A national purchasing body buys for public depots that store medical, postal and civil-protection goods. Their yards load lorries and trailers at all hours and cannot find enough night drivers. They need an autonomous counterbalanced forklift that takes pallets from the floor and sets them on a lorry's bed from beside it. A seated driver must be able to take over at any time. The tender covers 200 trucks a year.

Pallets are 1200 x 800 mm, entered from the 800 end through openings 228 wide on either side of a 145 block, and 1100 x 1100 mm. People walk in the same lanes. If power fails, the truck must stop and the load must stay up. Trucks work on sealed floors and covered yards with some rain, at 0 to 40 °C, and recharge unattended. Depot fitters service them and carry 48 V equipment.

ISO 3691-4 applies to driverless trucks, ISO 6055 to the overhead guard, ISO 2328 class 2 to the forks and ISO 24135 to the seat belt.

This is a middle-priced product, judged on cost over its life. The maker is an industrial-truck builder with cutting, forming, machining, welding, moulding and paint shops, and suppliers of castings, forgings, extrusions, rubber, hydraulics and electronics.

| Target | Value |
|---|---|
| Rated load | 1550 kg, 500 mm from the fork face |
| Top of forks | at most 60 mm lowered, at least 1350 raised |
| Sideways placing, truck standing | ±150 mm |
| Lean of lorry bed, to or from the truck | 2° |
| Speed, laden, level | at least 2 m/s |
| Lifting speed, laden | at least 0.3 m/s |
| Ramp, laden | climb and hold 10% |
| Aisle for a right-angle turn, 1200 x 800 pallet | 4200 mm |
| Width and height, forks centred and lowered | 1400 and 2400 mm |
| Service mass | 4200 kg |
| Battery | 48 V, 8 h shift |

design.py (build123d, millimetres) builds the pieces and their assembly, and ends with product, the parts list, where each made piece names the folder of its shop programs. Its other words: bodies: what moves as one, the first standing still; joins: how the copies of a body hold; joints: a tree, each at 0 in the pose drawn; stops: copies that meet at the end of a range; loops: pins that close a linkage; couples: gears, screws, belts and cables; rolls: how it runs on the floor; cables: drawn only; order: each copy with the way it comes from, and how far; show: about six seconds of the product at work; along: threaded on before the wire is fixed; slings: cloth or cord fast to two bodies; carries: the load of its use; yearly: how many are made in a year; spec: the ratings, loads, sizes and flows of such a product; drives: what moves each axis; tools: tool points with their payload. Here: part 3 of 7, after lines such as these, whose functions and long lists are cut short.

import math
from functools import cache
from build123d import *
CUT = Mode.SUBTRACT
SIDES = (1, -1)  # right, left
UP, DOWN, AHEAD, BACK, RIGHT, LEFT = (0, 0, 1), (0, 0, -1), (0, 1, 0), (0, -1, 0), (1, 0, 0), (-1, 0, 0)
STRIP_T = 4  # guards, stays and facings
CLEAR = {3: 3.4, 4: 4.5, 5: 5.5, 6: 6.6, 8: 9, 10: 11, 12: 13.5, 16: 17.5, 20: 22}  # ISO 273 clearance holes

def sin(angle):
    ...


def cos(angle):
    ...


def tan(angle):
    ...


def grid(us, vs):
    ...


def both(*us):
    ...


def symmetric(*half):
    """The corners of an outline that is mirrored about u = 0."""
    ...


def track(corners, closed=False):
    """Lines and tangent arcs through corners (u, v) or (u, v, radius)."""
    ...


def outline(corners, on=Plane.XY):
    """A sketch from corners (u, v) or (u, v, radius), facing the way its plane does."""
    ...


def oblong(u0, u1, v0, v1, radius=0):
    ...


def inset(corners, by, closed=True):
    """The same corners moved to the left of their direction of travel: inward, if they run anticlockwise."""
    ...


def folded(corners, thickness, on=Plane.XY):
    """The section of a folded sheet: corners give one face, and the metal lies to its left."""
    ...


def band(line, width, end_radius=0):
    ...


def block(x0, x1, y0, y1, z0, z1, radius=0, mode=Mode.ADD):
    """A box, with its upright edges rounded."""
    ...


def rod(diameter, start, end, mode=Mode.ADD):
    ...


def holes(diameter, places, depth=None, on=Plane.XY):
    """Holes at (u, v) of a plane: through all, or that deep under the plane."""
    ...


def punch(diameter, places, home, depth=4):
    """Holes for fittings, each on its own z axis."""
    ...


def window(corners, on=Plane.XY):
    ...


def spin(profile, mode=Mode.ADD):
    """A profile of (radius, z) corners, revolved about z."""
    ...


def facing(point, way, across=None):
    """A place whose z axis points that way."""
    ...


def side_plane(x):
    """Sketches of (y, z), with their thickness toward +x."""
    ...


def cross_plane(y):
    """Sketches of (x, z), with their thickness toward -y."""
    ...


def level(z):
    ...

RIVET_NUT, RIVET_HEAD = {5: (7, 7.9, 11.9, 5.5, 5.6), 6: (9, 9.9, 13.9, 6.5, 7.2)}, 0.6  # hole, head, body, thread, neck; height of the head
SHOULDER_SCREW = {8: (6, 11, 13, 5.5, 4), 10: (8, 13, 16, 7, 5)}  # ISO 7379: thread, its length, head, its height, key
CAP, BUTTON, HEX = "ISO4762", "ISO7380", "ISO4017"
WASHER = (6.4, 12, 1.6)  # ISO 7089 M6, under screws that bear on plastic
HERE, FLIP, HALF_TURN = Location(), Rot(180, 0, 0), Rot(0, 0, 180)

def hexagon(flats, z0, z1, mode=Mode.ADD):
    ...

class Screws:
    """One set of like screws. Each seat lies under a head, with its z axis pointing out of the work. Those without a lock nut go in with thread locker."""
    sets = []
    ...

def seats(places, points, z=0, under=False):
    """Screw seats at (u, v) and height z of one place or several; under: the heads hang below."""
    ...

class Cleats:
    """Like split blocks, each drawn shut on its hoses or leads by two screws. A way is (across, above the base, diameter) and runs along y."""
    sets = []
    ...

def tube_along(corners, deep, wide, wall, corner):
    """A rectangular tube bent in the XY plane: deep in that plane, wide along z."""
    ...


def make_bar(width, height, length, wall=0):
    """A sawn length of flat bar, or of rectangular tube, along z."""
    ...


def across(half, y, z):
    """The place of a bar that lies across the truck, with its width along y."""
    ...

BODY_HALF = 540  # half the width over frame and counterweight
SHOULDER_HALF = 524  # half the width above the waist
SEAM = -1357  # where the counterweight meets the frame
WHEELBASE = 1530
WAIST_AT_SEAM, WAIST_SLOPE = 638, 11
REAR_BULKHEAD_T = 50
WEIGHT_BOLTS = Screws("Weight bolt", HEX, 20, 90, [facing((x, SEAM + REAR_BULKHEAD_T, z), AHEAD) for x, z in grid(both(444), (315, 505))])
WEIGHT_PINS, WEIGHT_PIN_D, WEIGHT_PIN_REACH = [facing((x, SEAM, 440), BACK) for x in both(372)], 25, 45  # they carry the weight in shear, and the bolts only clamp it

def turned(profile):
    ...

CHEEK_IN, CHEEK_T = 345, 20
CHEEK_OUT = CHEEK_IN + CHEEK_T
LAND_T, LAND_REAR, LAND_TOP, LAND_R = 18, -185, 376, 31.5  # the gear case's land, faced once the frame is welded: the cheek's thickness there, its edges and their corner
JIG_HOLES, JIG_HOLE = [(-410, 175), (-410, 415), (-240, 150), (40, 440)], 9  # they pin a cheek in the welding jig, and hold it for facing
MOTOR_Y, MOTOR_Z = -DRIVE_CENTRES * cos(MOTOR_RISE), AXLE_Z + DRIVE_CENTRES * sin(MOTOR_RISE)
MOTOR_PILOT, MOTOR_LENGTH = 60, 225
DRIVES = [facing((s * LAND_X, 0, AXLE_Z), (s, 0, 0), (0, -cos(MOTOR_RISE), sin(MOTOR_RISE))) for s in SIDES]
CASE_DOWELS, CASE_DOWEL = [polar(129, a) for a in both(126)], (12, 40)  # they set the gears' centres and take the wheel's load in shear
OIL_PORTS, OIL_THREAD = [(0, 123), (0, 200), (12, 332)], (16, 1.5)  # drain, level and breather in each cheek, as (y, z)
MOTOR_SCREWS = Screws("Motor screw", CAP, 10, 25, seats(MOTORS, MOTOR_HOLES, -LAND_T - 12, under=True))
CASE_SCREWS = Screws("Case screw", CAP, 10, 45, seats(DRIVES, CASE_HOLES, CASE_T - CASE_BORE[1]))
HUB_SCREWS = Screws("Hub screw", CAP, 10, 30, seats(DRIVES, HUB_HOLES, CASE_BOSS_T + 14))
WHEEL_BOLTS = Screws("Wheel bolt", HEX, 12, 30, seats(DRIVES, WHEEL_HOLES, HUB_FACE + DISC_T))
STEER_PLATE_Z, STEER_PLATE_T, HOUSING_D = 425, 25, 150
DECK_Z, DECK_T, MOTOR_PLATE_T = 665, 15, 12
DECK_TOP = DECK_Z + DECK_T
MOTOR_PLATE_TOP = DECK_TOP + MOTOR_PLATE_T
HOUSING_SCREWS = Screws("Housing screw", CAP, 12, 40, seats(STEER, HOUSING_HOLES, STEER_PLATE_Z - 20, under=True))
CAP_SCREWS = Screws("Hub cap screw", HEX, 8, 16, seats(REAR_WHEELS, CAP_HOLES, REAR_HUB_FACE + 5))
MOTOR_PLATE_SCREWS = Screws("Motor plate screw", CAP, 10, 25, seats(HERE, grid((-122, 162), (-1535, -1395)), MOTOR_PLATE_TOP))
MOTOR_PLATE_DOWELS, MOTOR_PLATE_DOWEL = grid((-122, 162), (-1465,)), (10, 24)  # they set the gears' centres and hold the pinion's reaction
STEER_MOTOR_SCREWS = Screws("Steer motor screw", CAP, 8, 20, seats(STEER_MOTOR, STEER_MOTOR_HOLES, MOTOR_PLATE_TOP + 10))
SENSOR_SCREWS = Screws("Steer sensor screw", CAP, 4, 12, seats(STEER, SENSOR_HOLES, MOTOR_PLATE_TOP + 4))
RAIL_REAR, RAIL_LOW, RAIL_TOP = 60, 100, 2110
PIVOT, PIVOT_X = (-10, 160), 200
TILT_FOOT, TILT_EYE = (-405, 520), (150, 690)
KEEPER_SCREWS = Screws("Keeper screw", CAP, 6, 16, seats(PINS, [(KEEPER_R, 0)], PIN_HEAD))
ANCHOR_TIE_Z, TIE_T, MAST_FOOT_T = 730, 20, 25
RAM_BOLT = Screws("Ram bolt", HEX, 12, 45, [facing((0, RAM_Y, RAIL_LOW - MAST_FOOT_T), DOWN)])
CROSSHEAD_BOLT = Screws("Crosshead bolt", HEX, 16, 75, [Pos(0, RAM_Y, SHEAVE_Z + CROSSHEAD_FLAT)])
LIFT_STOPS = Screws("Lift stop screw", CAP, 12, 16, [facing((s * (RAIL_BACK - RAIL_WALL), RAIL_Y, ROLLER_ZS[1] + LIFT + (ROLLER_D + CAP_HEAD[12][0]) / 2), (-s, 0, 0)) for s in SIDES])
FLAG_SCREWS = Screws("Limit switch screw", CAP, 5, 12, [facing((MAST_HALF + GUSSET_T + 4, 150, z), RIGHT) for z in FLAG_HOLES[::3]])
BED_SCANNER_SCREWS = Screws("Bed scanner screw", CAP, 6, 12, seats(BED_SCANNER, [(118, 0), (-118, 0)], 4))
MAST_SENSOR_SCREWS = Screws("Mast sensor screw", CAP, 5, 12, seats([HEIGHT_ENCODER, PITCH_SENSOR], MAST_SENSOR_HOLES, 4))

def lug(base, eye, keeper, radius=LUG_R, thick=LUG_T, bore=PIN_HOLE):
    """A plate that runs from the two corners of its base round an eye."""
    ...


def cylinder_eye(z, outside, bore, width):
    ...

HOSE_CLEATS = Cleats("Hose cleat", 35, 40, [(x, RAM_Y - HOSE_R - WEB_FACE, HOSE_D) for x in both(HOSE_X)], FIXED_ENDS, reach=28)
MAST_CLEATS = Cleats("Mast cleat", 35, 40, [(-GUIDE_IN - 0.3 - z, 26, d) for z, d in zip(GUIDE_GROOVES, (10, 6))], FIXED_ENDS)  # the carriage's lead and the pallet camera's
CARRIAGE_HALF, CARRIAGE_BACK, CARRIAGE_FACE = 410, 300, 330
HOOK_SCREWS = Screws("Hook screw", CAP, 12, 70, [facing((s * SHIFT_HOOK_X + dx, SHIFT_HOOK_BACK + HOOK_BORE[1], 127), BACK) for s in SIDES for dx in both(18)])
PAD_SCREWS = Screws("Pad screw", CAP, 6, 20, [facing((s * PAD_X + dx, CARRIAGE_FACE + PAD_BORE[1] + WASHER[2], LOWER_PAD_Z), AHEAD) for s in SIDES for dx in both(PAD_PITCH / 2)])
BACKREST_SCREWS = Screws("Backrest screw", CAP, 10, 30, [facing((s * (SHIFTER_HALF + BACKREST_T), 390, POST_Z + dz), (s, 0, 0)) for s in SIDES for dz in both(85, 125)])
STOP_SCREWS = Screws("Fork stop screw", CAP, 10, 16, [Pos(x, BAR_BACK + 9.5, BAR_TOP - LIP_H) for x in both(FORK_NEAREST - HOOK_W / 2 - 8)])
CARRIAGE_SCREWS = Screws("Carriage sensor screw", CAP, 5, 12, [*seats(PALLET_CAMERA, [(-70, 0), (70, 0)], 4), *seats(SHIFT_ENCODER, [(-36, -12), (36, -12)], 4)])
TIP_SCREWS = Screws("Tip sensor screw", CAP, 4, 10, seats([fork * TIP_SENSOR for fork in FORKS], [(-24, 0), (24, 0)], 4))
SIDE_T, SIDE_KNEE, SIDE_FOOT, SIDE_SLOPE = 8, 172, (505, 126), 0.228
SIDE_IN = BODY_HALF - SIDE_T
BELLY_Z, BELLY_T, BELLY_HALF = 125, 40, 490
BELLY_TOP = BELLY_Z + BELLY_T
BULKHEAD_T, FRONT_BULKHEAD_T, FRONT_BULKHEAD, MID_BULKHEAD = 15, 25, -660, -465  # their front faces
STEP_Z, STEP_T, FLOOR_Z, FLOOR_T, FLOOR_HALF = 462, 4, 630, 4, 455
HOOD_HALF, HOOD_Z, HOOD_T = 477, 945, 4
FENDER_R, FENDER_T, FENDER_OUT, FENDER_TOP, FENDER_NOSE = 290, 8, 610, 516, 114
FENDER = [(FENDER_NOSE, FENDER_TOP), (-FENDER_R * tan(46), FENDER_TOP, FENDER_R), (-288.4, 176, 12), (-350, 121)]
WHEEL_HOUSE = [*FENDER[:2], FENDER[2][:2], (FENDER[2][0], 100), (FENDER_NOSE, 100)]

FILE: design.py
BEAM_Y, BEAM_Z, BEAM_W, BEAM_H = -125, 135, 60, 70
BUMPER_TAB_YS, TAB_T = (-900, -520), 8
BUMPER_BOLTS = Screws("Bumper bolt", HEX, 10, 25, [facing((x, y + dy, BELLY_Z - TAB_T), DOWN) for x in both(465) for y in (-1300, *BUMPER_TAB_YS) for dy in both(18)])
BATTERY = Pos(0, -1005, BELLY_TOP)
BATTERY_HOLES = grid(both(440), both(200))
BATTERY_BOLTS = Screws("Battery bolt", CAP, 12, 30, seats(BATTERY, BATTERY_HOLES, 10))
TANK = Pos(0, -570, BELLY_TOP)
TANK_SCREWS = Screws("Tank screw", CAP, 8, 20, seats(TANK, [(-305, 0), (305, 0)], 6))
OIL_LANE, SUCTION_Z, RETURN_Z = -315, 290, 468  # where the suction and return hoses pass the middle bulkhead, beside the tank
PUMP = facing((60, MID_BULKHEAD, 290), AHEAD)
PUMP_HOLES = grid(both(90), both(105))
PUMP_SCREWS = Screws("Pump screw", CAP, 10, 25, seats(PUMP, PUMP_HOLES, 12))
VALVES = facing((-170, MID_BULKHEAD, 480), AHEAD)
VALVE_SCREWS = Screws("Valve screw", CAP, 8, 20, seats(VALVES, [(-110, 0), (110, 0)], 8))
CHARGER = facing((0, -705, BELLY_Z), DOWN)
CHARGER_SCREWS = Screws("Contact screw", CAP, 8, 25, seats(CHARGER, [(-130, 0), (130, 0)], 10))
GUARD_FOOT_T, GUARD_EAR_X = 12, 448
FRONT_FOOT_HOLES = [(-185, 552), (-195, 602)]
GUARD_BOLTS = Screws("Guard bolt", CAP, 12, 25, [*[Pos(x, y, DECK_TOP + GUARD_FOOT_T) for x, y in grid(both(412), (-1392, -1305))],
                                                *[facing((s * (GUARD_EAR_X + BULKHEAD_T + GUARD_FOOT_T), y, z), (s, 0, 0)) for s in SIDES for y, z in FRONT_FOOT_HOLES]])
FLOOR_SCREWS = Screws("Floor screw", BUTTON, 6, 16, [Pos(x, MID_BULKHEAD - BULKHEAD_T / 2, FLOOR_Z + FLOOR_T) for x in (-300, 0, 300)])
LATCH_GRIP, CAM_T, CAM_REACH, CAM_SQUARE = 32, 4, 40, 7
HOOD_FRONT = FRONT_BULKHEAD - FRONT_BULKHEAD_T + LATCH_GRIP
HOOD_LATCH = facing((-380, HOOD_FRONT, 750), AHEAD, LEFT)  # its cam turns behind the front bulkhead
COWL_SCREWS = Screws("Cowl screw", BUTTON, 6, 16, [facing((x, MID_BULKHEAD - BULKHEAD_T - 2.9 - WASHER[2], z), BACK) for x, z in grid(both(435), (500, 595))])
REAR_LEG_Y, REAR_LEG_DEEP, REAR_LEG_WIDE, LEG_IN = -1345, 55, 35, 475
BRACKET_T, PANEL_WALL = 2, 2.5
PANEL_BRACKETS = [facing((s * (SHOULDER_HALF - PANEL_WALL), y, z), way, (-s, 0, 0)) for s in SIDES for y, z, way in ((REAR_LEG_Y + REAR_LEG_DEEP / 2 + RIVET_HEAD, 900, AHEAD), (FRONT_BULKHEAD - FRONT_BULKHEAD_T, 700, BACK))]
PANEL_SCREWS = Screws("Panel screw", CAP, 5, 16, seats(PANEL_BRACKETS, [(64, 0)], BRACKET_T))
HEAT_PLATE_Y, HEAT_PLATE_T, HEAT_PLATE_HALF = -1542, 6, 345
HEAT_PLATE_SCREWS = Screws("Heat plate screw", CAP, 8, 20, [Pos(x, -1490, DECK_TOP + HEAT_PLATE_T) for x in both(225, 315)])
INVERTER_Z, INVERTER_FLANGE, SINK_BASE = 833, 10, 10
INVERTERS = [facing((x, HEAT_PLATE_Y, INVERTER_Z), AHEAD) for x in (225, -235, -75)]  # right wheel, left wheel, pump
HEAT_SINKS = [place * Pos(0, 0, -HEAT_PLATE_T) * FLIP for place in INVERTERS]
INVERTER_HOLES = grid(both(62), both(82))
INVERTER_SCREWS = Screws("Inverter screw", CAP, 6, 25, seats(INVERTERS, INVERTER_HOLES, INVERTER_FLANGE))
*CONTACTORS, MAIN_FUSE, STEER_DRIVER, CONVERTER = (Pos(x, y, DECK_TOP) for x, y in ((285, -1378), (285, -1442), (285, -1322), (-270, -1420), (-312, -1327)))
DECK_HOLES = [(-68, 0), (68, 0)]
# Distribution boxes, two on the deck, two on the middle bulkhead, one on the mast and one on the carriage
REAR_BUS, REAR_SAFETY, FRONT_SIGNALS, FRONT_SAFETY, MAST_BOX, CARRIAGE_BOX = JUNCTIONS = [
    *[Pos(x, -1322, DECK_TOP) for x in (5, -153)], *[facing((x, MID_BULKHEAD, 330), AHEAD, UP) for x in (242, 305)], facing((-95, RAIL_REAR - TIE_T, 222), BACK), facing((-158, CARRIAGE_BACK, 412), BACK)]
BOX_SOCKETS, BOX_GLAND = grid(range(-42, 19, 20), (-13, 13)), 41
JUNCTION_SCREWS = Screws("Junction screw", CAP, 6, 16, seats(JUNCTIONS, DECK_HOLES, 5))
BRANCH_FUSES, BRANCH_HOLES = Pos(142, -1325, DECK_TOP), [(-42, 0), (42, 0)]
DECK_SCREWS = Screws("Deck screw", CAP, 6, 16, [*seats([*CONTACTORS, MAIN_FUSE, STEER_DRIVER, CONVERTER], DECK_HOLES, 5), *seats(BRANCH_FUSES, BRANCH_HOLES, 5)])
BLOWER, BLOWER_HOLES = Pos(0, -1598, MOTOR_PLATE_TOP), [(-160, 0), (160, 0)]  # blows up the back of the heat plate and out of the windows
BLOWER_SCREWS = Screws("Blower screw", CAP, 5, 12, seats(BLOWER, BLOWER_HOLES, 2))
PRECHARGE = Pos(-95, -1432, MOTOR_PLATE_TOP)
PRECHARGE_SCREWS = Screws("Precharge screw", CAP, 6, 16, seats(PRECHARGE, DECK_HOLES, 5))
# The leads pass the battery outside a tray on each flank, falling toward the front, and go through the bulkheads' lined windows
TRAY_IN, TRAY_T, FLANK_SLOPE, BEHIND_BATTERY, BULKHEAD_BACK = 468, 6, 21, -1294, FRONT_BULKHEAD - FRONT_BULKHEAD_T
TRAY_OUT, CLEAT_YS, MOTOR_FLANK_Z, SIGNAL_FLANK_Z = TRAY_IN + TRAY_T, (-900, -1130), 752, 729
FRONT_WINDOW, MIDDLE_WINDOW, TRIM_T = oblong(-300, 330, 470, 700, 30), oblong(-20, 320, 465, 595, 25), 3


def flank_z(y, base, across=0):
    """The height of a lead that lies that far across from the lowest, which is at base behind the battery."""
    return base + across / cos(FLANK_SLOPE) - (y - BEHIND_BATTERY) * tan(FLANK_SLOPE)


def on_flank(side, base):
    return [facing((side * TRAY_OUT, y, flank_z(y, base)), (side, 0, 0), (0, sin(FLANK_SLOPE), cos(FLANK_SLOPE))) for y in CLEAT_YS]


MOTOR_WAYS = [(17 * k, 12, d) for k, d in enumerate([14] * 3 + [16] * 3 + [14] * 3)]  # left wheel, pump, right wheel
MOTOR_CLEATS = Cleats("Motor cleat", 25, 25, MOTOR_WAYS, [*on_flank(-1, MOTOR_FLANK_Z), facing((-350, BULKHEAD_BACK, 522), BACK, UP)])
SIGNAL_CLEATS = Cleats("Signal cleat", 30, 30, [(13 * (k // 2), 8 + 13 * (k % 2), d) for k, d in enumerate((9, 11, 10, 6, 7, 6, *[7] * 8))], on_flank(1, SIGNAL_FLANK_Z))
BATTERY_CLEAT = Cleats("Battery cleat", 30, 30, [(0, 14, 19), (21, 14, 19), (36, 8, 5), (36, 20, 6)], [facing((TRAY_OUT, -1200, 830), RIGHT, UP)])  # plus, minus, key and bus; the plug's end stays free
CHARGE_CLEAT = Cleats("Charge cleat", 40, 45, [(9, 29, 14), (-9, 29, 14), (-22, 29, 5)], [facing((0, BULKHEAD_BACK, 400), BACK)])
SCANNER_CLEATS = Cleats("Scanner cleat", 15, 20, [(-12, 6, 6), (0, 6, 4), (12, 6, 6)],
                        [facing((x, SEAM + REAR_BULKHEAD_T, z), AHEAD, way) for x, z, way in ((-125, 600, RIGHT), (290, 432, UP), (-290, 432, UP))])


def side_top(y):
    return WAIST_AT_SEAM - (y - SEAM) * SIDE_SLOPE


def make_right_side():
    way = (Vector(*SIDE_FOOT) - Vector(BODY_HALF, SIDE_KNEE)).normalized()
    chine = Plane((BODY_HALF, 0, SIDE_KNEE), x_dir=AHEAD, z_dir=(-way.Y, 0, way.X))
    with BuildPart() as side:
        extrude(folded([SIDE_FOOT, (BODY_HALF, SIDE_KNEE, 20), (BODY_HALF, WAIST_AT_SEAM)], SIDE_T, cross_plane(-306)), -306 - SEAM)
        block(SIDE_IN, BODY_HALF, -306, -230, 192, 420)
        window([(SEAM, WAIST_AT_SEAM), (0, side_top(0)), (0, 700), (SEAM, 700)], Plane.YZ)
        window(WHEEL_HOUSE, Plane.YZ)
        extrude(outline([(-307, -14), (-300, -14), (-300, -70), (-355, -70)], chine), 10, both=True, mode=CUT)
        holes(22, [(-1190, -33)], 12, chine.offset(1))  # for the scanner's cable
    return side.part


def make_left_side():
    with BuildPart() as side:
        add(mirror(make_right_side(), Plane.YZ, mode=Mode.PRIVATE))
    return side.part


def make_belly_plate():
    with BuildPart() as plate:
        extrude(outline(symmetric((200, -1280, 30), (200, SEAM), (BELLY_HALF, SEAM), (BELLY_HALF, MID_BULKHEAD))), BELLY_T)
        holes(60, [(0, -705)])
        for screws in (BUMPER_BOLTS, BATTERY_BOLTS, TANK_SCREWS, CHARGER_SCREWS):
            screws.tapped(Pos(0, 0, BELLY_Z))
    return plate.part


def bulkhead_side(y):
    """The edge of a bulkhead, from the belly up along the side plate."""
    return [(BELLY_HALF + 15, BELLY_TOP), (SIDE_IN, 188), (SIDE_IN, side_top(y) - 4)]

def make_rear_bulkhead():
    with BuildPart() as plate:
        top = side_top(SEAM + REAR_BULKHEAD_T) - 4
        extrude(outline(symmetric((200, 392, 60), (200, BELLY_TOP), *bulkhead_side(SEAM + REAR_BULKHEAD_T), (470, top, 8), (470, DECK_Z))), REAR_BULKHEAD_T)
        holes(CLEAR[20], [(s.position.X, s.position.Z) for s in WEIGHT_BOLTS.seats])
        holes(WEIGHT_PIN_D, [(pin.position.X, pin.position.Z) for pin in WEIGHT_PINS])
        SCANNER_CLEATS.screws.tapped(cross_plane(SEAM + REAR_BULKHEAD_T).location)
    return plate.part


def make_front_bulkhead():
    with BuildPart() as plate:
        extrude(outline(symmetric(*bulkhead_side(FRONT_BULKHEAD), (HOOD_HALF, side_top(FRONT_BULKHEAD) - 4, 8), (HOOD_HALF, 780, 10))), FRONT_BULKHEAD_T)
        window(FRONT_WINDOW)
        window(oblong(HOOD_LATCH.position.X - 18, HOOD_LATCH.position.X + 18, HOOD_LATCH.position.Z - 20, 820, 12))
        PANEL_SCREWS.cut(5, 30, cross_plane(FRONT_BULKHEAD).location)
        for cleats in (MOTOR_CLEATS, CHARGE_CLEAT):
            cleats.screws.tapped(cross_plane(FRONT_BULKHEAD).location)
    return plate.part


def make_middle_bulkhead():
    home = cross_plane(MID_BULKHEAD).location
    with BuildPart() as plate:
        extrude(outline(symmetric(*bulkhead_side(MID_BULKHEAD)[:2], (SIDE_IN, STEP_Z), (FLOOR_HALF, STEP_Z, 4), (FLOOR_HALF, FLOOR_Z))), BULKHEAD_T)
        window(MIDDLE_WINDOW)
        holes(44, [(OIL_LANE, z) for z in (SUCTION_Z, RETURN_Z)])
        for screws in (PUMP_SCREWS, VALVE_SCREWS, COWL_SCREWS, FLOOR_SCREWS, JUNCTION_SCREWS):
            screws.tapped(home)
    return plate.part


def make_edge_trim(corners, wall):
    """Lines a window in a plate that lies under z = 0, with a flange on this side and a barb on the other."""
    with BuildPart() as trim:
        for by, z0, z1 in ((-6, 0, 2), (0, -wall, 0), (-1.3, -wall - 2, -wall)):
            extrude(outline(inset(corners, by), level(z0)), z1 - z0)
        window(inset(corners, TRIM_T))
    return trim.part


def make_cable_tray():  # one shape for both flanks; it keeps the battery off the leads when it is lifted
    rear = SEAM + REAR_BULKHEAD_T
    with BuildPart() as tray:
        extrude(outline([(rear, 540), (-1000, 540, 40), (-760, 400, 40), (BULKHEAD_BACK, 400), (BULKHEAD_BACK, 465), (-745, 465, 12), (-745, 725, 20), (-1170, 900, 40), (-1245, 900, 20), (-1245, 600, 20), (rear, 600)]), TRAY_T)
        holes(6, [tuple(seat.position)[1:] for cleats in (MOTOR_CLEATS, SIGNAL_CLEATS, BATTERY_CLEAT) for seat in cleats.screws.seats if abs(seat.position.X) > TRAY_OUT])
    return tray.part


@cache
def make_right_cheek():
    home = side_plane(CHEEK_IN).location
    with BuildPart() as plate:
        extrude(outline([(MID_BULKHEAD, BELLY_Z), (-300, BELLY_Z, 40), (-150, 84, 60), (146, 84, 110), (146, 380, 100), (FENDER_NOSE, 470, 100), (FENDER_NOSE, FENDER_TOP + 4), (-60, FENDER_TOP + 4, 200), (-200, 465, 100), (MID_BULKHEAD, 465)]), CHEEK_T)
        block(LAND_REAR, 200, 0, LAND_TOP, LAND_T, CHEEK_T, LAND_R, CUT)
        holes(MOTOR_PILOT, [(MOTOR_Y, MOTOR_Z)])
        holes(CASE_DOWEL[0], [tuple(seat.position)[1:] for seat in seats(DRIVES[0], CASE_DOWELS)])
        holes(OIL_THREAD[0], OIL_PORTS)
        holes(JIG_HOLE, JIG_HOLES)
        MOTOR_SCREWS.tapped(home)
        CASE_SCREWS.tapped(home)
    return plate.part


def make_left_cheek():
    with BuildPart() as plate:
        add(mirror(make_right_cheek(), Plane.YZ, mode=Mode.PRIVATE))
    return plate.part


def make_fender():
    with BuildPart() as fender:
        extrude(folded(FENDER, FENDER_T), FENDER_OUT - CHEEK_OUT)
    return fender.part


def make_cross_beam():
    return make_bar(BEAM_W, BEAM_H, 2 * CHEEK_IN)


def make_frame_pivot_lug():
    with BuildPart() as plate:
        lug([(BEAM_Y + BEAM_W / 2, BEAM_Z + BEAM_H / 2), (BEAM_Y + BEAM_W / 2, BEAM_Z - BEAM_H / 2)], PIVOT, 180)
    return plate.part


def make_frame_tilt_lug():
    with BuildPart() as plate:
        lug([(MID_BULKHEAD, 575), (MID_BULKHEAD, 474)], TILT_FOOT, 180)
    return plate.part


def make_step():
    with BuildPart() as step:
        extrude(folded([(SIDE_IN, STEP_Z), (CHEEK_IN, STEP_Z, 5), (CHEEK_IN, FLOOR_Z)], STEP_T, Plane.XZ), (MID_BULKHEAD - BULKHEAD_T - FRONT_BULKHEAD) / 2, both=True)
    return step.part


def make_sill():
    with BuildPart() as sill:
        extrude(outline([(-555, side_top(-555)), (-200, side_top(-200)), (-150, STEP_Z), (-555, STEP_Z)]), SIDE_T)
        window(WHEEL_HOUSE)
    return sill.part


def make_guard_ear():
    with BuildPart() as ear:
        extrude(outline([(-225, 380), (-110, 380), (-110, 570, 10), (-160, 626, 10), (-225, 626, 10)]), BULKHEAD_T)
        window(WHEEL_HOUSE)
        holes(12, FRONT_FOOT_HOLES)
    return ear.part


def make_steer_plate():
    with BuildPart() as plate:
        extrude(outline(symmetric((185, -1646, 60), (185, SEAM))), STEER_PLATE_T)
        holes(HOUSING_D, [(0, -WHEELBASE)])
        HOUSING_SCREWS.tapped(Pos(0, 0, STEER_PLATE_Z))
    return plate.part


def make_steer_gusset():
    with BuildPart() as gusset:
        low = STEER_PLATE_Z + STEER_PLATE_T
        extrude(outline([(-1585, low), (SEAM, low), (SEAM, DECK_Z), (-1480, DECK_Z), (-1585, low + 40, 20)]), BULKHEAD_T)
    return gusset.part


def make_deck():
    with BuildPart() as deck:
        extrude(outline(symmetric((472, -1283, 8), (472, -1465, 30), (350, -1556, 30), (140, -1575))), DECK_T)
        window(oblong(-100, 138, -1600, -1400, 20))
        window(oblong(-165, -85, -1304, -1250, 8))  # for the scanners' leads
        holes(MOTOR_PLATE_DOWEL[0], MOTOR_PLATE_DOWELS)
        for screws in (MOTOR_PLATE_SCREWS, GUARD_BOLTS, HEAT_PLATE_SCREWS, DECK_SCREWS, JUNCTION_SCREWS):
            screws.cut(screws.d, 40, Pos(0, 0, DECK_Z))
    return deck.part


# ---------------------------------------------------------------- Power and hydraulics under the covers
COVER_Z, SHELL = 966, 2.6
COVER_SCREWS = Screws("Cover screw", BUTTON, 6, 12, [Pos(x, -1514, COVER_Z + 0.8 * WASHER[2]) for x in both(290)])
BAFFLE_T, BAFFLE_ZS, BAFFLE_STANDOFF = 2, (748, 894), 50  # the plate behind the counterweight's windows: it keeps rain and fingers from the sinks, and leads the blower's air along them
BAFFLE_Y = HEAT_PLATE_Y - HEAT_PLATE_T - BAFFLE_STANDOFF
BAFFLE_POSTS = [facing((x, BAFFLE_Y, z), BACK) for x, z in ((6, 781), (-155, 882), (145, 882))]
BAFFLE_SCREWS = Screws("Baffle screw", BUTTON, 5, 10, seats(BAFFLE_POSTS, [(0, 0)], BAFFLE_T))


def make_heat_plate():
    rear, top = HEAT_PLATE_Y - HEAT_PLATE_T, COVER_Z - SHELL
    with BuildPart() as plate:
        extrude(folded([(-1502, top), (rear, top, 16), (rear, DECK_TOP, 16), (-1476, DECK_TOP)], HEAT_PLATE_T, Plane.YZ), HEAT_PLATE_HALF, both=True)
        window(oblong(-195, 195, 600, 738, 10), Plane.XZ)
        HEAT_PLATE_SCREWS.cleared()
        INVERTER_SCREWS.cleared()
        COVER_SCREWS.tapped()
        holes(BAFFLE_SCREWS.d, [(post.position.X, post.position.Z) for post in BAFFLE_POSTS], on=Plane.XZ)
    return plate.part


def make_baffle():
    with BuildPart() as baffle:
        extrude(folded(symmetric((305, BAFFLE_Y + 20), (175, BAFFLE_Y, 2)), BAFFLE_T, level(BAFFLE_ZS[0])), BAFFLE_ZS[1] - BAFFLE_ZS[0])
        BAFFLE_SCREWS.cleared()
    return baffle.part


def make_baffle_post():
    with BuildPart() as post:
        hexagon(8, -BAFFLE_STANDOFF, 0)
        rod(BAFFLE_SCREWS.d, (0, 0, -BAFFLE_STANDOFF), (0, 0, 0.5 - BAFFLE_STANDOFF - HEAT_PLATE_T))
        holes(BAFFLE_SCREWS.d, [(0, 0)], 12)
    return post.part


def make_inverter(half=70):
    with BuildPart() as unit:
        block(-half, half, -90, 90, 0, INVERTER_FLANGE, 6)
        block(2 - half, half - 2, -72, 72, INVERTER_FLANGE, 52, 12)
        for x, y in [*grid((-40, 0, 40), (-45,)), *grid(both(30), (45,))]:  # U, V, W, B+ and B-
            rod(16, (x, y, 52), (x, y, 66))
        block(-22, 22, -12, 12, 52, 68, 4)
        holes(CLEAR[6], INVERTER_HOLES)
    return unit.part


def make_pump_inverter():
    return make_inverter(85)


def make_heat_sink():
    with BuildPart() as sink:
        block(-70, 70, -88, 88, 0, SINK_BASE)
        for x in range(-50, 51, 10):
            block(x - 1.5, x + 1.5, -70, 88, SINK_BASE, 28)
        block(-52, 52, -88, -70, SINK_BASE, 28)  # its fans
        holes(6, INVERTER_HOLES)
    return sink.part


def deck_unit(half_depth, height):
    block(-78, 78, -half_depth, half_depth, 0, 5, 5)
    block(-56, 56, -half_depth, half_depth, 5, height, 6)
    holes(CLEAR[6], DECK_HOLES)


def make_contactor():
    with BuildPart() as unit:
        deck_unit(30, 50)
        rod(56, (0, 0, 50), (0, 0, 80))
        for x in both(42):
            rod(14, (x, 0, 50), (x, 0, 72))
    return unit.part


def make_precharge():
    with BuildPart() as unit:
        deck_unit(20, 24)
        for x in (-40, 0, 40):  # battery side, coil and feedback, inverters' side
            rod(12, (x, 0, 24), (x, 0, 30))
    return unit.part


def make_main_fuse():
    with BuildPart() as unit:
        deck_unit(18, 24)
        block(-22, 22, -11, 11, 24, 36, 2)
        for x in both(42):
            rod(14, (x, 0, 24), (x, 0, 56))
    return unit.part


def make_branch_fuses():
    with BuildPart() as unit:
        block(-50, 50, -28, 28, 0, 5, 5)
        block(-33, 33, -28, 28, 5, 30, 4)
        for x, y in grid(both(22), both(14)):
            rod(10, (x, y, 30), (x, y, 38))
        holes(CLEAR[6], BRANCH_HOLES)
    return unit.part


def make_blower():
    with BuildPart() as blower:
        block(-168, 168, -20, 20, 0, 2, 4)
        extrude(outline([(-24, 0), (24, 0), (24, 50), (-24, 50, 20)], Plane.YZ), 150, both=True)
        block(-105, 145, 2, 21, 30, 50, mode=CUT)  # outlet
        extrude(outline(oblong(-105, 145, 5, 24), cross_plane(24)), 12, mode=CUT)  # inlet
        holes(CLEAR[5], BLOWER_HOLES)
    return blower.part


def finned_unit(half_depth, height):
    deck_unit(half_depth, height)
    with Locations(*[(x, 0, height) for x in range(-24, 25, 12)]):
        Box(6, 2 * half_depth, 20, mode=CUT)


def make_junction_box():
    with BuildPart() as unit:
        deck_unit(26, 22)
        for x, y in BOX_SOCKETS:
            rod(15, (x, y, 22), (x, y, 30))  # M12 sockets
        rod(26, (BOX_GLAND, 0, 22), (BOX_GLAND, 0, 30))  # gland for the home run
    return unit.part


def make_steer_driver():
    with BuildPart() as unit:
        finned_unit(42, 50)
    return unit.part


def make_converter():
    with BuildPart() as unit:
        finned_unit(38, 50)
    return unit.part


BATTERY_H = 627


def make_battery():
    with BuildPart() as battery:
        block(-415, 415, -270, 270, 0, BATTERY_H, 10)
        block(-405, 405, -260, 260, BATTERY_H - 6, BATTERY_H, 6, CUT)
        for y in both(200):
            block(-462, 462, y - 30, y + 30, 0, 10, 6)
        block(290, 400, 165, 250, BATTERY_H - 6, BATTERY_H + 56, 6)  # the plug, with its pull handle
        block(330, 360, 175, 240, BATTERY_H + 56, BATTERY_H + 70, 6)
        for x in (-415, 407):  # lifting eyes
            extrude(outline([(-50, BATTERY_H), (50, BATTERY_H), (28, BATTERY_H + 55, 20), (-28, BATTERY_H + 55, 20)], side_plane(x)), 8)
        holes(30, [(0, BATTERY_H + 25)], on=Plane.YZ)
        holes(CLEAR[12], BATTERY_HOLES)
    return battery.part


def make_tank():
    with BuildPart() as tank:
        block(-285, 285, -80, 80, 0, 285, 20)
        block(-320, 320, -20, 20, 0, 6, 6)
        rod(50, (-100, 0, 285), (-100, 0, 330))  # filler and breather
        rod(70, (-200, 0, 285), (-200, 0, 325))  # return filter
        for end in ((-280, -50), (OIL_LANE, -10)):  # suction elbow
            rod(40, (OIL_LANE, -50, SUCTION_Z - BELLY_TOP), (*end, SUCTION_Z - BELLY_TOP))
        with Locations((OIL_LANE, -50, SUCTION_Z - BELLY_TOP)):
            Box(41, 41, 41)
        holes(CLEAR[8], [(-305, 0), (305, 0)])
    return tank.part


def make_pump_unit():
    with BuildPart() as motor:
        block(-110, 110, -120, 120, 0, 12, 8)
        block(-100, 100, -45, 45, 12, 40)
        rod(170, (-150, 0, 105), (150, 0, 105))
        block(-30, 60, -112, -70, 70, 140, 5)  # terminal box
        rod(120, (-150, 0, 105), (-165, 0, 105))
        extrude(outline(oblong(-42, 42, 52, 158, 30), side_plane(-255)), 90)  # gear pump
        holes(CLEAR[10], PUMP_HOLES)
    return motor.part


def make_valve_block():
    with BuildPart() as valves:
        block(-122, 122, -25, 25, 0, 8, 5)
        block(-95, 95, -45, 45, 0, 80, 3)
        for x in (-60, 0, 60):  # lift, tilt, side shift
            rod(36, (x, -95, 40), (x, 95, 40))
        holes(CLEAR[8], [(-110, 0), (110, 0)])
    return valves.part


def make_charging_contacts():
    with BuildPart() as contacts:
        block(-145, 145, -35, 35, 0, 10, 6)
        block(-112, 112, -35, 35, 10, 26, 4)
        for x in both(62):
            block(x - 40, x + 40, -25, 25, 26, 32, 3)
        block(-8, 8, -25, 25, 26, 31, 3)  # the pilot, which touches last and parts first
        holes(CLEAR[8], [(-130, 0), (130, 0)])
    return contacts.part


# ---------------------------------------------------------------- Overhead guard
LEG_DEEP, LEG_WIDE, LEG_WALL, LEG_CORNER, LEG_LEAN, LEG_BEND = 60, 40, 3, 6, 15, 230
LEG_FOOT, ROOF_TOP, ROOF_REAR = (-108, 545), 2020, -1292
LEG_OUT, ROOF_Z = LEG_IN + LEG_WIDE, ROOF_TOP - LEG_DEEP / 2
REAR_LEG_KNEE, REAR_LEG_LEAN, REAR_LEG_BEND, REAR_LEG_TOP = 1501, 16, 2500, 1995
ROOF_TUBE, ROOF_BAR_YS, SLAT_XS, SLAT_T, SLAT_FRONT = 50, (-620, -790, -960), both(90, 230, 370), 8, -555  # no opening is wider than 150 both ways: ISO 6055


def leg_y(z):
    return LEG_FOOT[0] - (z - LEG_FOOT[1]) * tan(LEG_LEAN)


def rear_leg_y(z):
    return REAR_LEG_Y + max(z - REAR_LEG_KNEE, 0) * tan(REAR_LEG_LEAN)


def rear_leg_line(z0, z1):
    return [(REAR_LEG_Y, z0), (REAR_LEG_Y, REAR_LEG_KNEE, REAR_LEG_BEND), (rear_leg_y(z1), z1)]


def on_leg(side, z):
    """A place on the rivet nuts of a front leg's outer face, with its y axis ahead."""
    return facing((side * (LEG_OUT + RIVET_HEAD), leg_y(z), z), (side, 0, 0), (0, side * sin(LEG_LEAN), -side * cos(LEG_LEAN)))


FRONT_LEG = [LEG_FOOT, (leg_y(ROOF_Z), ROOF_Z, LEG_BEND), (ROOF_REAR, ROOF_Z)]
REAR_LEG = rear_leg_line(DECK_TOP + GUARD_FOOT_T, REAR_LEG_TOP)
LEG_ENTRY_Z, LEG_ENTRY_D, LEG_EXIT_ZS = 1021, 25, (1885, 1925)  # cable ways of the rear legs
FRONT_LEGS = [side_plane(s * (LEG_IN + LEG_WIDE / 2)).location for s in SIDES]
REAR_LEGS = [side_plane(s * (LEG_IN - REAR_LEG_WIDE / 2)).location for s in SIDES]
WORK_LIGHTS, SIDE_SENSORS = [on_leg(s, 1642) for s in SIDES], [on_leg(s, 1178) for s in SIDES]
LEG_SCREWS = Screws("Leg screw", BUTTON, 5, 16, [*seats(WORK_LIGHTS, [(-36, 0), (36, 0)], 3), *seats(SIDE_SENSORS, [(-44, 0), (44, 0)], 3)])
WARNING_LAMPS = [facing((225, ROOF_REAR - RIVET_HEAD, ROOF_TOP - ROOF_TUBE / 2), BACK), *[facing((s * (LEG_OUT + RIVET_HEAD), -1062, ROOF_Z), (s, 0, 0)) for s in SIDES]]
PEDESTAL_Y, PEDESTAL_W, PEDESTAL_L, PEDESTAL_H, PEDESTAL_T = -1156, 150, 212, 68, 3
PEDESTAL_SCREWS = Screws("Pedestal screw", CAP, 6, 12, [Pos(x, PEDESTAL_Y + dy, ROOF_TOP + PEDESTAL_T) for x, dy in grid(both(SLAT_XS[0]), both(60))])
PEDESTAL = facing((0, PEDESTAL_Y, ROOF_TOP + PEDESTAL_T + PEDESTAL_H), DOWN)
LIDAR = Pos(0, -1214, ROOF_TOP + PEDESTAL_T + PEDESTAL_H)
LIDAR_SCREWS = Screws("Lidar screw", CAP, 4, 12, seats(LIDAR, [(-41, 0), (41, 0)], 3))
CAMERA_HALF, CAMERA_T, CAMERA_FOOT = 62, 3, ROOF_REAR - RIVET_HEAD
ROOF_CAMERA = facing((0, -1356, 1932), (0, -cos(40), -sin(40)))
CAMERA_BRACKET_SCREWS = Screws("Camera bracket screw", CAP, 6, 20, [facing((x, CAMERA_FOOT - CAMERA_T, 1997), BACK) for x in both(40)])
CAMERA_SCREWS = Screws("Camera screw", BUTTON, 5, 10, [ROOF_CAMERA * facing((s * (CAMERA_HALF + CAMERA_T), 0, z), (s, 0, 0)) for s in SIDES for z in both(13)])
ROOF_SCREWS = Screws("Roof tube screw", BUTTON, 5, 16, [facing((x, ROOF_REAR - RIVET_HEAD, ROOF_TOP - ROOF_TUBE / 2 + dz), BACK) for x, dz in grid(both(454), both(12))])  # they blank the mounts for rear lights
SMALL_RIVET_NUTS = [seat * Pos(0, 0, -grip - RIVET_HEAD) for group, grip in ((LEG_SCREWS.seats, 3), (PANEL_SCREWS.seats[::2], BRACKET_T), (ROOF_SCREWS.seats, 0)) for seat in group]
LARGE_RIVET_NUTS = [seat * Pos(0, 0, -grip - RIVET_HEAD) for group, grip in ((WARNING_LAMPS, 0), (CAMERA_BRACKET_SCREWS.seats, CAMERA_T)) for seat in group]


def make_front_leg():
    with BuildPart() as leg:
        tube_along(FRONT_LEG, LEG_DEEP, LEG_WIDE, LEG_WALL, LEG_CORNER)
        holes(RIVET_NUT[5][0], [(s.position.Y, s.position.Z) for s in LEG_SCREWS.seats if s.position.X > 0])
        holes(RIVET_NUT[6][0], [(WARNING_LAMPS[1].position.Y, WARNING_LAMPS[1].position.Z)])
        holes(10, [tuple(place.position)[1:] for place in (WORK_LIGHTS[0], SIDE_SENSORS[0], Pos(0, 16, 0) * WARNING_LAMPS[1])])  # cable ways
    return leg.part


def make_rear_leg():
    with BuildPart() as leg:
        tube_along(REAR_LEG, REAR_LEG_DEEP, REAR_LEG_WIDE, LEG_WALL, LEG_CORNER)
        holes(LEG_ENTRY_D, [(REAR_LEG_Y, LEG_ENTRY_Z)])
        holes(20, [(rear_leg_y(z), z) for z in LEG_EXIT_ZS])
        PANEL_SCREWS.cut(RIVET_NUT[5][0], 20, REAR_LEGS[0])
    return leg.part


def make_leg_face():
    """The strip that gives a rear leg its long groove."""
    with BuildPart() as strip:
        extrude(outline(band(rear_leg_line(975, 1952), 46, 3)), STRIP_T)
        window(band(rear_leg_line(1055, 1868), 28, 14))
        holes(5, [(rear_leg_y(z), z) for z in (1040, 1925)])
    return strip.part


def make_roof_facing():
    """The strip on the outside of each roof rail."""
    with BuildPart() as strip:
        block(ROOF_REAR + 2, -817, ROOF_Z - 28, ROOF_Z + 28, 0, STRIP_T, 2)
        holes(45, [(WARNING_LAMPS[1].position.Y, WARNING_LAMPS[1].position.Z)])
    return strip.part


def make_rear_foot():
    with BuildPart() as foot:
        extrude(outline(oblong(-42, 39, -1412, -1285, 6)), GUARD_FOOT_T)
        holes(CLEAR[12], grid((-26,), (-1392, -1305)))
    return foot.part


def make_front_foot():
    with BuildPart() as foot:
        extrude(outline([(-212, 528, 8), (-98, 548, 8), (-120, 626, 8), (-222, 626, 8)]), GUARD_FOOT_T)
        holes(CLEAR[12], FRONT_FOOT_HOLES)
    return foot.part


ROOF_TUBE_PLACE = across(LEG_IN, ROOF_REAR + ROOF_TUBE / 2, ROOF_TOP - ROOF_TUBE / 2)


def make_roof_tube():
    with BuildPart() as tube:
        add(make_bar(ROOF_TUBE, ROOF_TUBE, 2 * LEG_IN, wall=LEG_WALL))
        punch(RIVET_NUT[6][0], [LARGE_RIVET_NUTS[0], *LARGE_RIVET_NUTS[3:]], ROOF_TUBE_PLACE)
        punch(RIVET_NUT[5][0], SMALL_RIVET_NUTS[-4:], ROOF_TUBE_PLACE)
        punch(8, [facing((x, ROOF_REAR, ROOF_TOP - ROOF_TUBE / 2), BACK) for x in (-304, -200)], ROOF_TUBE_PLACE)
        holes(20, [(0, LEG_IN - 175)], on=Plane.YZ)  # cable way
    return tube.part


def make_roof_bar():
    return make_bar(10, 40, 2 * LEG_IN)


SLAT_REAR = ROOF_REAR + ROOF_TUBE
SLATS = [facing((x, SLAT_REAR, ROOF_TOP - SLAT_T / 2), AHEAD) for x in SLAT_XS]


def make_roof_slat():
    with BuildPart() as slat:
        add(make_bar(35, SLAT_T, SLAT_FRONT - SLAT_REAR))
        PEDESTAL_SCREWS.tapped(SLATS[0])
    return slat.part


def make_tube_plug():
    with BuildPart() as plug:
        block(-21, 21, -31, 31, 0, 8, 6)
        block(-17, 17, -27, 27, -16, 0, 3)
    return plug.part


def make_mirror_stay():
    low = ROOF_TOP - LEG_DEEP
    with BuildPart() as stay:
        extrude(outline([(-705, low), (-750, low - 42, 10), (-750, low - 80, 5), (-720, low - 80, 5), (-720, low - 48, 6), (-680, low)]), STRIP_T)
        holes(9, [(-735, low - 64)])
    return stay.part


HANDLE_D, HANDLE_WALL = 20, 2
HANDLE = symmetric((195, 0), (195, 72, 40))


def make_grab_handle():
    with BuildPart() as handle:
        path = Wire(track(HANDLE))
        with BuildSketch(Plane(path @ 0, z_dir=path % 0)):
            Circle(HANDLE_D / 2)
            Circle(HANDLE_D / 2 - HANDLE_WALL, mode=CUT)
        sweep(path=path)
    return handle.part


def pan(width, length, height, thick):
    """A sheet-metal tray on z = 0, open toward +z, with its corners left for welding."""
    radius = 2 * thick
    for plane, half, run, reach in ((Plane.XZ, width / 2, length / 2, length / 2), (Plane.YZ, length / 2, width / 2, width / 2 - thick - 0.4)):
        extrude(folded([(-half, height), (-half, 0, radius), (half, 0, radius), (half, height)], thick, plane), run - radius - thick, both=True)
        for side in SIDES:
            extrude(outline(oblong(side * half, side * (half - thick), radius + thick, height), plane), reach, both=True)
    block(radius - width / 2, width / 2 - radius, radius - length / 2, length / 2 - radius, 0, thick)


def make_pedestal():
    with BuildPart() as box:
        pan(PEDESTAL_W, PEDESTAL_L, PEDESTAL_H, PEDESTAL_T)
        LIDAR_SCREWS.cleared(PEDESTAL)
        holes(20, [(0, -10)])
        extrude(outline(oblong(-29, 29, 36, 42, 3), cross_plane(PEDESTAL_L / 2)), PEDESTAL_T, mode=CUT)  # vent
    return box.part


def make_pedestal_base():
    with BuildPart() as base:
        block(-108, 108, -PEDESTAL_L / 2 - 6, PEDESTAL_L / 2 + 6, 0, PEDESTAL_T, 6)
        window(oblong(-50, 50, -70, 80, 10))
        PEDESTAL_SCREWS.cleared(Pos(0, PEDESTAL_Y, ROOF_TOP))
    return base.part


def make_lidar():
    with BuildPart() as lidar:
        block(-48, 48, -8, 8, 0, 3, 3)
        block(-32.5, 32.5, -32.5, 32.5, 0, 33, 5)
        rod(46, (0, 0, 33), (0, 0, 44))
        rod(14, (0, 32, 14), (0, 48, 14))
        holes(CLEAR[4], [(-41, 0), (41, 0)])
    return lidar.part


def make_lidar_dome():
    return turned([(0, 44), (19, 44), (19, 69, 18.5), (0, 69)])


def make_camera_bracket():
    half = CAMERA_HALF + CAMERA_T
    with BuildPart() as bracket:
        extrude(folded([(half, -1420), (half, CAMERA_FOOT, 6), (-half, CAMERA_FOOT, 6), (-half, -1420)], CAMERA_T, level(1870)), 160)
        extrude(outline([(CAMERA_FOOT, 1965), (CAMERA_FOOT, 2026), (-1345, 2026, 6), (-1345, 1972, 15), (-1392, 1925, 10), (-1366, 1893, 10), (-1306, 1965, 4)], Plane.YZ), 100, both=True, mode=Mode.INTERSECT)
        CAMERA_BRACKET_SCREWS.cleared()
        CAMERA_SCREWS.cleared()
    return bracket.part


def make_roof_camera():
    with BuildPart() as camera:
        block(-CAMERA_HALF, CAMERA_HALF, -26, 26, -26, 34, 4)
        block(-42, 42, -48, -26, -20, 30, 4)
        block(-CAMERA_HALF + 5, CAMERA_HALF - 5, 23, 26, 34, 42)  # sun shade
        holes(18, [(x, 0) for x in (-40, 0, 40)], 3, level(34))
        CAMERA_SCREWS.tapped(ROOF_CAMERA)
    return camera.part


def make_warning_lamp():
    with BuildPart() as lamp:
        spin([(0, -16), (3, -16), (3, 0), (22, 0), (22, 10), (12, 16), (12, 48), (0, 48)])
        block(-30, 30, -30, 30, 48, 108, 12)
        fillet(lamp.faces().sort_by(Axis.Z)[-1].edges(), 6)
    return lamp.part


def make_work_light():
    with BuildPart() as light:
        block(-48, 48, -12, 72, 0, 3, 8)
        block(-44, 44, 32, 70, -52, 0, 8)
        holes(5, grid(both(34), (58,)), 1.5, level(3))  # the screws of its case
        holes(CLEAR[5], [(-36, 0), (36, 0)])
    return light.part


def make_side_sensor():
    with BuildPart() as sensor:
        block(-53, 53, -14, 14, 0, 3, 3)
        block(-34, 34, -26, 36, 0, 58, 3)
        holes(20, [(0, 5)], 6, level(58))
        holes(CLEAR[5], [(-44, 0), (44, 0)])
    return sensor.part


# ---------------------------------------------------------------- Hood, panels, dash and the driver's place
FORM_DRAFT, PANEL_DEPTH, PANEL_EDGE, RECESS_DEPTH = 3, 45, 14, 8
PANEL = [(SEAM + 2, side_top(SEAM) + 2, 20), (-646, side_top(-646) + 2, 20), (-646, 876, 55), (-1030, 962, 900), (SEAM + 2, 956, 20)]
PANEL_RECESS = [(-1268, 712, 18), (-1018, 662, 16), (-1125, 838, 80), (-1268, 844, 18)]

HOOD = [(HOOD_FRONT, FLOOR_Z + FLOOR_T), (HOOD_FRONT, 868, 40), (-1010, HOOD_Z, 700), (-1375, HOOD_Z)]
# The hood swings upright about two shoulder screws on the rear legs, until its gas springs are fully out; first the seat's back folds, the column tilts forward and the cabinet swings aside
# The battery is then unplugged, unbolted and lifted by its eyes, 520 up, 45 forward and 290 further up, and goes out to either side between the guard's legs.
HOOD_PIVOT, HOOD_UNDERSIDE, HOOD_LUG_T, HOOD_ARM_T, HOOD_PLAY = (REAR_LEG_Y, 990), HOOD_Z - HOOD_T, 15, 8, 0.3
HOOD_LUG_IN = LEG_IN - REAR_LEG_WIDE - HOOD_LUG_T
HOOD_PINS = [facing((s * HOOD_LUG_IN, *HOOD_PIVOT), (-s, 0, 0)) for s in SIDES]
STRUT_X, STRUT_FOOT, STRUT_HEAD, STRUT_OUT, STRUT_STROKE, STRUT_EYE_W, STRUT_PIN = 450, (-1272, 628), (-1172, 920), 535, 230, 10, (8, 12)
STRUT_LENGTH = math.dist(STRUT_FOOT, STRUT_HEAD)
STRUTS = [facing((s * STRUT_X, *STRUT_HEAD), (0, *tuple(Vector(*STRUT_FOOT) - Vector(*STRUT_HEAD))[:2])) for s in SIDES]
STRUT_PINS = [facing((s * (STRUT_X - way * STRUT_PIN[1] / 2), *eye), (s * way, 0, 0)) for eye, way in ((STRUT_FOOT, 1), (STRUT_HEAD, -1)) for s in SIDES]
FOOT_ARM, HEAD_ARM = (math.dist(HOOD_PIVOT, eye) for eye in (STRUT_FOOT, STRUT_HEAD))
HOOD_OPEN = math.degrees(math.acos((FOOT_ARM ** 2 + HEAD_ARM ** 2 - STRUT_OUT ** 2) / (2 * FOOT_ARM * HEAD_ARM)) - math.acos((FOOT_ARM ** 2 + HEAD_ARM ** 2 - STRUT_LENGTH ** 2) / (2 * FOOT_ARM * HEAD_ARM)))
HOOD_RAIL_Y, HOOD_RAIL_H, SEAT_LEAD_Y = -1285, 15, -1335
SEAT_PIVOT, SEAT_CHEEK, SEAT_FOLD, SEAT_STOP_R = (-1235, 160), 20, 85, 28  # the back folds down before the hood is raised
SEAT_X, SEAT_HALF, COLUMN_X = -45, 225, -70
SEAT = Pos(SEAT_X, 0, HOOD_Z)
SEAT_SCREWS = Screws("Seat screw", CAP, 8, 16, seats(SEAT, grid(both(160), (-1250, -1105)), -HOOD_T, under=True))
POD_X, POD_FLOOR = 366, 3
POD_SCREWS = Screws("Pod screw", CAP, 6, 20, [Pos(POD_X, y, HOOD_Z + POD_FLOOR + WASHER[2]) for y in (-1145, -1100)])
TOE_BOARD = [(-215, 690), (-440, FLOOR_Z + FLOOR_T, 6), (FRONT_BULKHEAD + 2.5, FLOOR_Z + FLOOR_T)]
MAT_T = 5
TOE_SLOPE = math.degrees(math.atan2(TOE_BOARD[0][1] - TOE_BOARD[1][1], TOE_BOARD[0][0] - TOE_BOARD[1][0]))
TOE = Pos(0, *TOE_BOARD[1][:2]) * Rot(TOE_SLOPE, 0, 0)
PEDALS = [TOE * Pos(x, 110, 0) for x in (70, -90)]
PEDAL_SCREWS = Screws("Pedal screw", CAP, 6, 20, seats(PEDALS, [(-42, 0), (42, 0)], 5))
DASH_LOW, DASH_HEIGHT, DASH_PLATE_T, DASH_FLANGE, DASH_EDGE = 700, 378, 5, 20, 16
DASH_PLATE = facing((0, leg_y(DASH_LOW) - LEG_DEEP / 2 / cos(LEG_LEAN), DASH_LOW), (0, -cos(LEG_LEAN), -sin(LEG_LEAN)))
DASH = DASH_PLATE * Pos(0, 0, DASH_PLATE_T)
DASH_TOP_LEAN = 5
DASH_PROFILE = [(DASH_FLANGE, 0), (DASH_FLANGE + 4, 48, 18), (200, 48, 260), (322, 164, 18), (DASH_HEIGHT - 164 * tan(DASH_TOP_LEAN), 164, 18), (DASH_HEIGHT, 0)]
RIGHT_DASH, LEFT_DASH = (125, 512), (-262, -512)  # inner and outer end
DASH_SCREWS = Screws("Dash screw", BUTTON, 5, 8, seats(DASH, [p for a, b in (RIGHT_DASH, LEFT_DASH) for p in ((b * 0.86, 9), *grid((a - math.copysign(11, a),), (60, 330)))], SHELL))
DASH_TOP = DASH * Pos(0, DASH_HEIGHT, 0) * Rot(DASH_TOP_LEAN - 90, 0, 0)
APRON_T = 2
DISPLAY, SWITCH_POD, MODE_SELECTOR = DASH_TOP * Pos(255, -76, APRON_T), DASH_TOP * Pos(432, -72, 0), DASH_TOP * Pos(-310, -110, 0)
DISPLAY_SCREWS = Screws("Display screw", CAP, 5, 12, [*seats(DISPLAY, [(-60, 0), (60, 0)], -SHELL - APRON_T, under=True), *seats(SWITCH_POD, [(-22, 0), (22, 0)], -SHELL, under=True)])
COLUMN_SCREWS = Screws("Column screw", CAP, 8, 20, seats(DASH_PLATE, grid((COLUMN_X - 90, COLUMN_X + 90), (190, 310)), under=True))
WHEEL_CENTRE, WHEEL_RAKE, WHEEL_R = (COLUMN_X, -552, 1349), 30, 152
WHEEL_AXIS = (0, -sin(WHEEL_RAKE), cos(WHEEL_RAKE))
STEERING_WHEEL = facing(WHEEL_CENTRE, WHEEL_AXIS)
COLUMN_PIVOT, COLUMN_TILT, COLUMN_HALF, COLUMN_STOP_R, COLUMN_PIN_HALF = (0, -430), 15, 52, 30, 78  # the tube tilts forward about this point, as (y, z) from the wheel's centre


def panel_form(wall=0, skirt=0):
    """A side panel's outside, or with a wall its inside, which runs a skirt past the rim."""
    with BuildPart() as form:
        loft([outline(inset(PANEL, wall + z * tan(FORM_DRAFT)), level(z)) for z in (-skirt, PANEL_DEPTH - wall)], ruled=True)
        fillet(form.faces().sort_by(Axis.Z)[-1].edges(), PANEL_EDGE - wall)
        loft([outline(inset(PANEL_RECESS, by - 0.4 * wall), level(z - wall)) for by, z in ((RECESS_DEPTH, PANEL_DEPTH - RECESS_DEPTH), (-1, PANEL_DEPTH + 1))], ruled=True, mode=CUT)
    return form.part


@cache
def make_right_panel():
    with BuildPart() as panel:
        add(panel_form())
        add(panel_form(PANEL_WALL, 1), mode=CUT)
    return panel.part


def make_left_panel():
    with BuildPart() as panel:
        add(mirror(make_right_panel(), Plane.YZ, mode=Mode.PRIVATE))
    return panel.part


def make_panel_bracket():
    with BuildPart() as bracket:
        extrude(folded([(0, 34), (0, 0, 4), (74, 0)], BRACKET_T, Plane.XZ), 25, both=True)
        holes(CLEAR[5], [(64, 0)])
    return bracket.part


def make_hood():
    with BuildPart() as hood:
        extrude(folded(HOOD, HOOD_T, Plane.YZ), HOOD_HALF, both=True)
        for side in SIDES:
            window(oblong(side * 352, side * 500, -1400, -1312, 6))  # for the rear legs and the cables beside them
        holes(20, [(SEAT_X, SEAT_LEAD_Y)])
        punch(PANEL_HOLE, [HOOD_LATCH], HERE, HOOD_T + 1)
        SEAT_SCREWS.cleared()
        POD_SCREWS.cleared()
    return hood.part


def make_hood_rail():
    return make_bar(40, HOOD_RAIL_H, 2 * HOOD_LUG_IN)


def make_hood_arm():
    with BuildPart() as arm:
        lug([(-1310, HOOD_Z), (-1245, HOOD_Z)], HOOD_PIVOT, None, 14, HOOD_ARM_T, 10.2)
    return arm.part


def make_hood_lug():
    y, z = HOOD_PIVOT
    with BuildPart() as pad:
        block(y - 18, y + 18, z - 25, z + 14, 0, HOOD_LUG_T, 3)
        holes(SHOULDER_SCREW[10][0], [HOOD_PIVOT])
    return pad.part


def strut_lug(base, eye):
    with BuildPart() as plate:
        lug(base, eye, None, 12, HOOD_LUG_T, SHOULDER_SCREW[STRUT_PIN[0]][0])
    return plate.part


def make_lower_strut_lug():
    return strut_lug([(SEAM + REAR_BULKHEAD_T, z) for z in (655, 600)], STRUT_FOOT)


def make_upper_strut_lug():
    return strut_lug([(STRUT_HEAD[0] + dy, HOOD_UNDERSIDE) for dy in both(22)], STRUT_HEAD)


STRUT_GLAND = STRUT_STROKE + 38


def make_gas_spring_tube():
    with BuildPart() as tube:
        spin([(0, 18), (9, 18, 3), (9, STRUT_GLAND + 12, 2), (4.05, STRUT_GLAND + 12), (4.05, STRUT_GLAND), (7.5, STRUT_GLAND), (7.5, 26), (0, 26)])
        block(-STRUT_EYE_W / 2, STRUT_EYE_W / 2, -6, 6, 0, 19)
        cylinder_eye(0, 16, STRUT_PIN[0] + 0.1, STRUT_EYE_W)
    return tube.part


def make_gas_spring_rod():
    piston = STRUT_GLAND - (STRUT_OUT - STRUT_LENGTH)
    with BuildPart() as ram:
        spin([(0, piston - 8), (7.45, piston - 8), (7.45, piston), (4, piston), (4, STRUT_LENGTH - 18), (0, STRUT_LENGTH - 18)])
        block(-STRUT_EYE_W / 2, STRUT_EYE_W / 2, -6, 6, STRUT_LENGTH - 19, STRUT_LENGTH)
        cylinder_eye(STRUT_LENGTH, 16, STRUT_PIN[0] + 0.1, STRUT_EYE_W)
    return ram.part


def pod_form(wall=0):
    """The oddments tray beside the seat from outside, or with a wall from inside; it runs on below the hood."""
    with BuildPart() as form:
        loft([outline(oblong(POD_X - w + wall, POD_X + w - wall, y0 + wall, y1 - wall, 30 - wall), level(z)) for w, y0, y1, z in ((82, -1232, -790, 880), (61, -1183, -840, 1016))], ruled=True)
        window([(-1300, 985 - wall), (-1040, 1012 - wall, 1500), (-780, 965 - wall), (-780, 1100), (-1300, 1100)], Plane.YZ)
        fillet(form.edges().filter_by(lambda e: e.bounding_box().min.Z > 950 and e.bounding_box().size.X < 100 or e.bounding_box().min.Z > 960 and not -1150 < e.center().Y < -880), 6 - wall)
        loft([outline(oblong(POD_X - w, POD_X + w, -1128 - w, -898 + w, w - 16), level(z)) for w, z in ((38 + wall, HOOD_Z + POD_FLOOR - wall), (41 + wall, 1030))], ruled=True, mode=CUT)
    return form.part


UNDER_HOOD = [*HOOD[1:], (HOOD[-1][0], 800), (HOOD[0][0], 800)]


def make_hood_pod():
    with BuildPart() as pod:
        add(pod_form())
        add(pod_form(POD_FLOOR), mode=CUT)
        window(UNDER_HOOD, Plane.YZ)
        POD_SCREWS.cleared()
    return pod.part
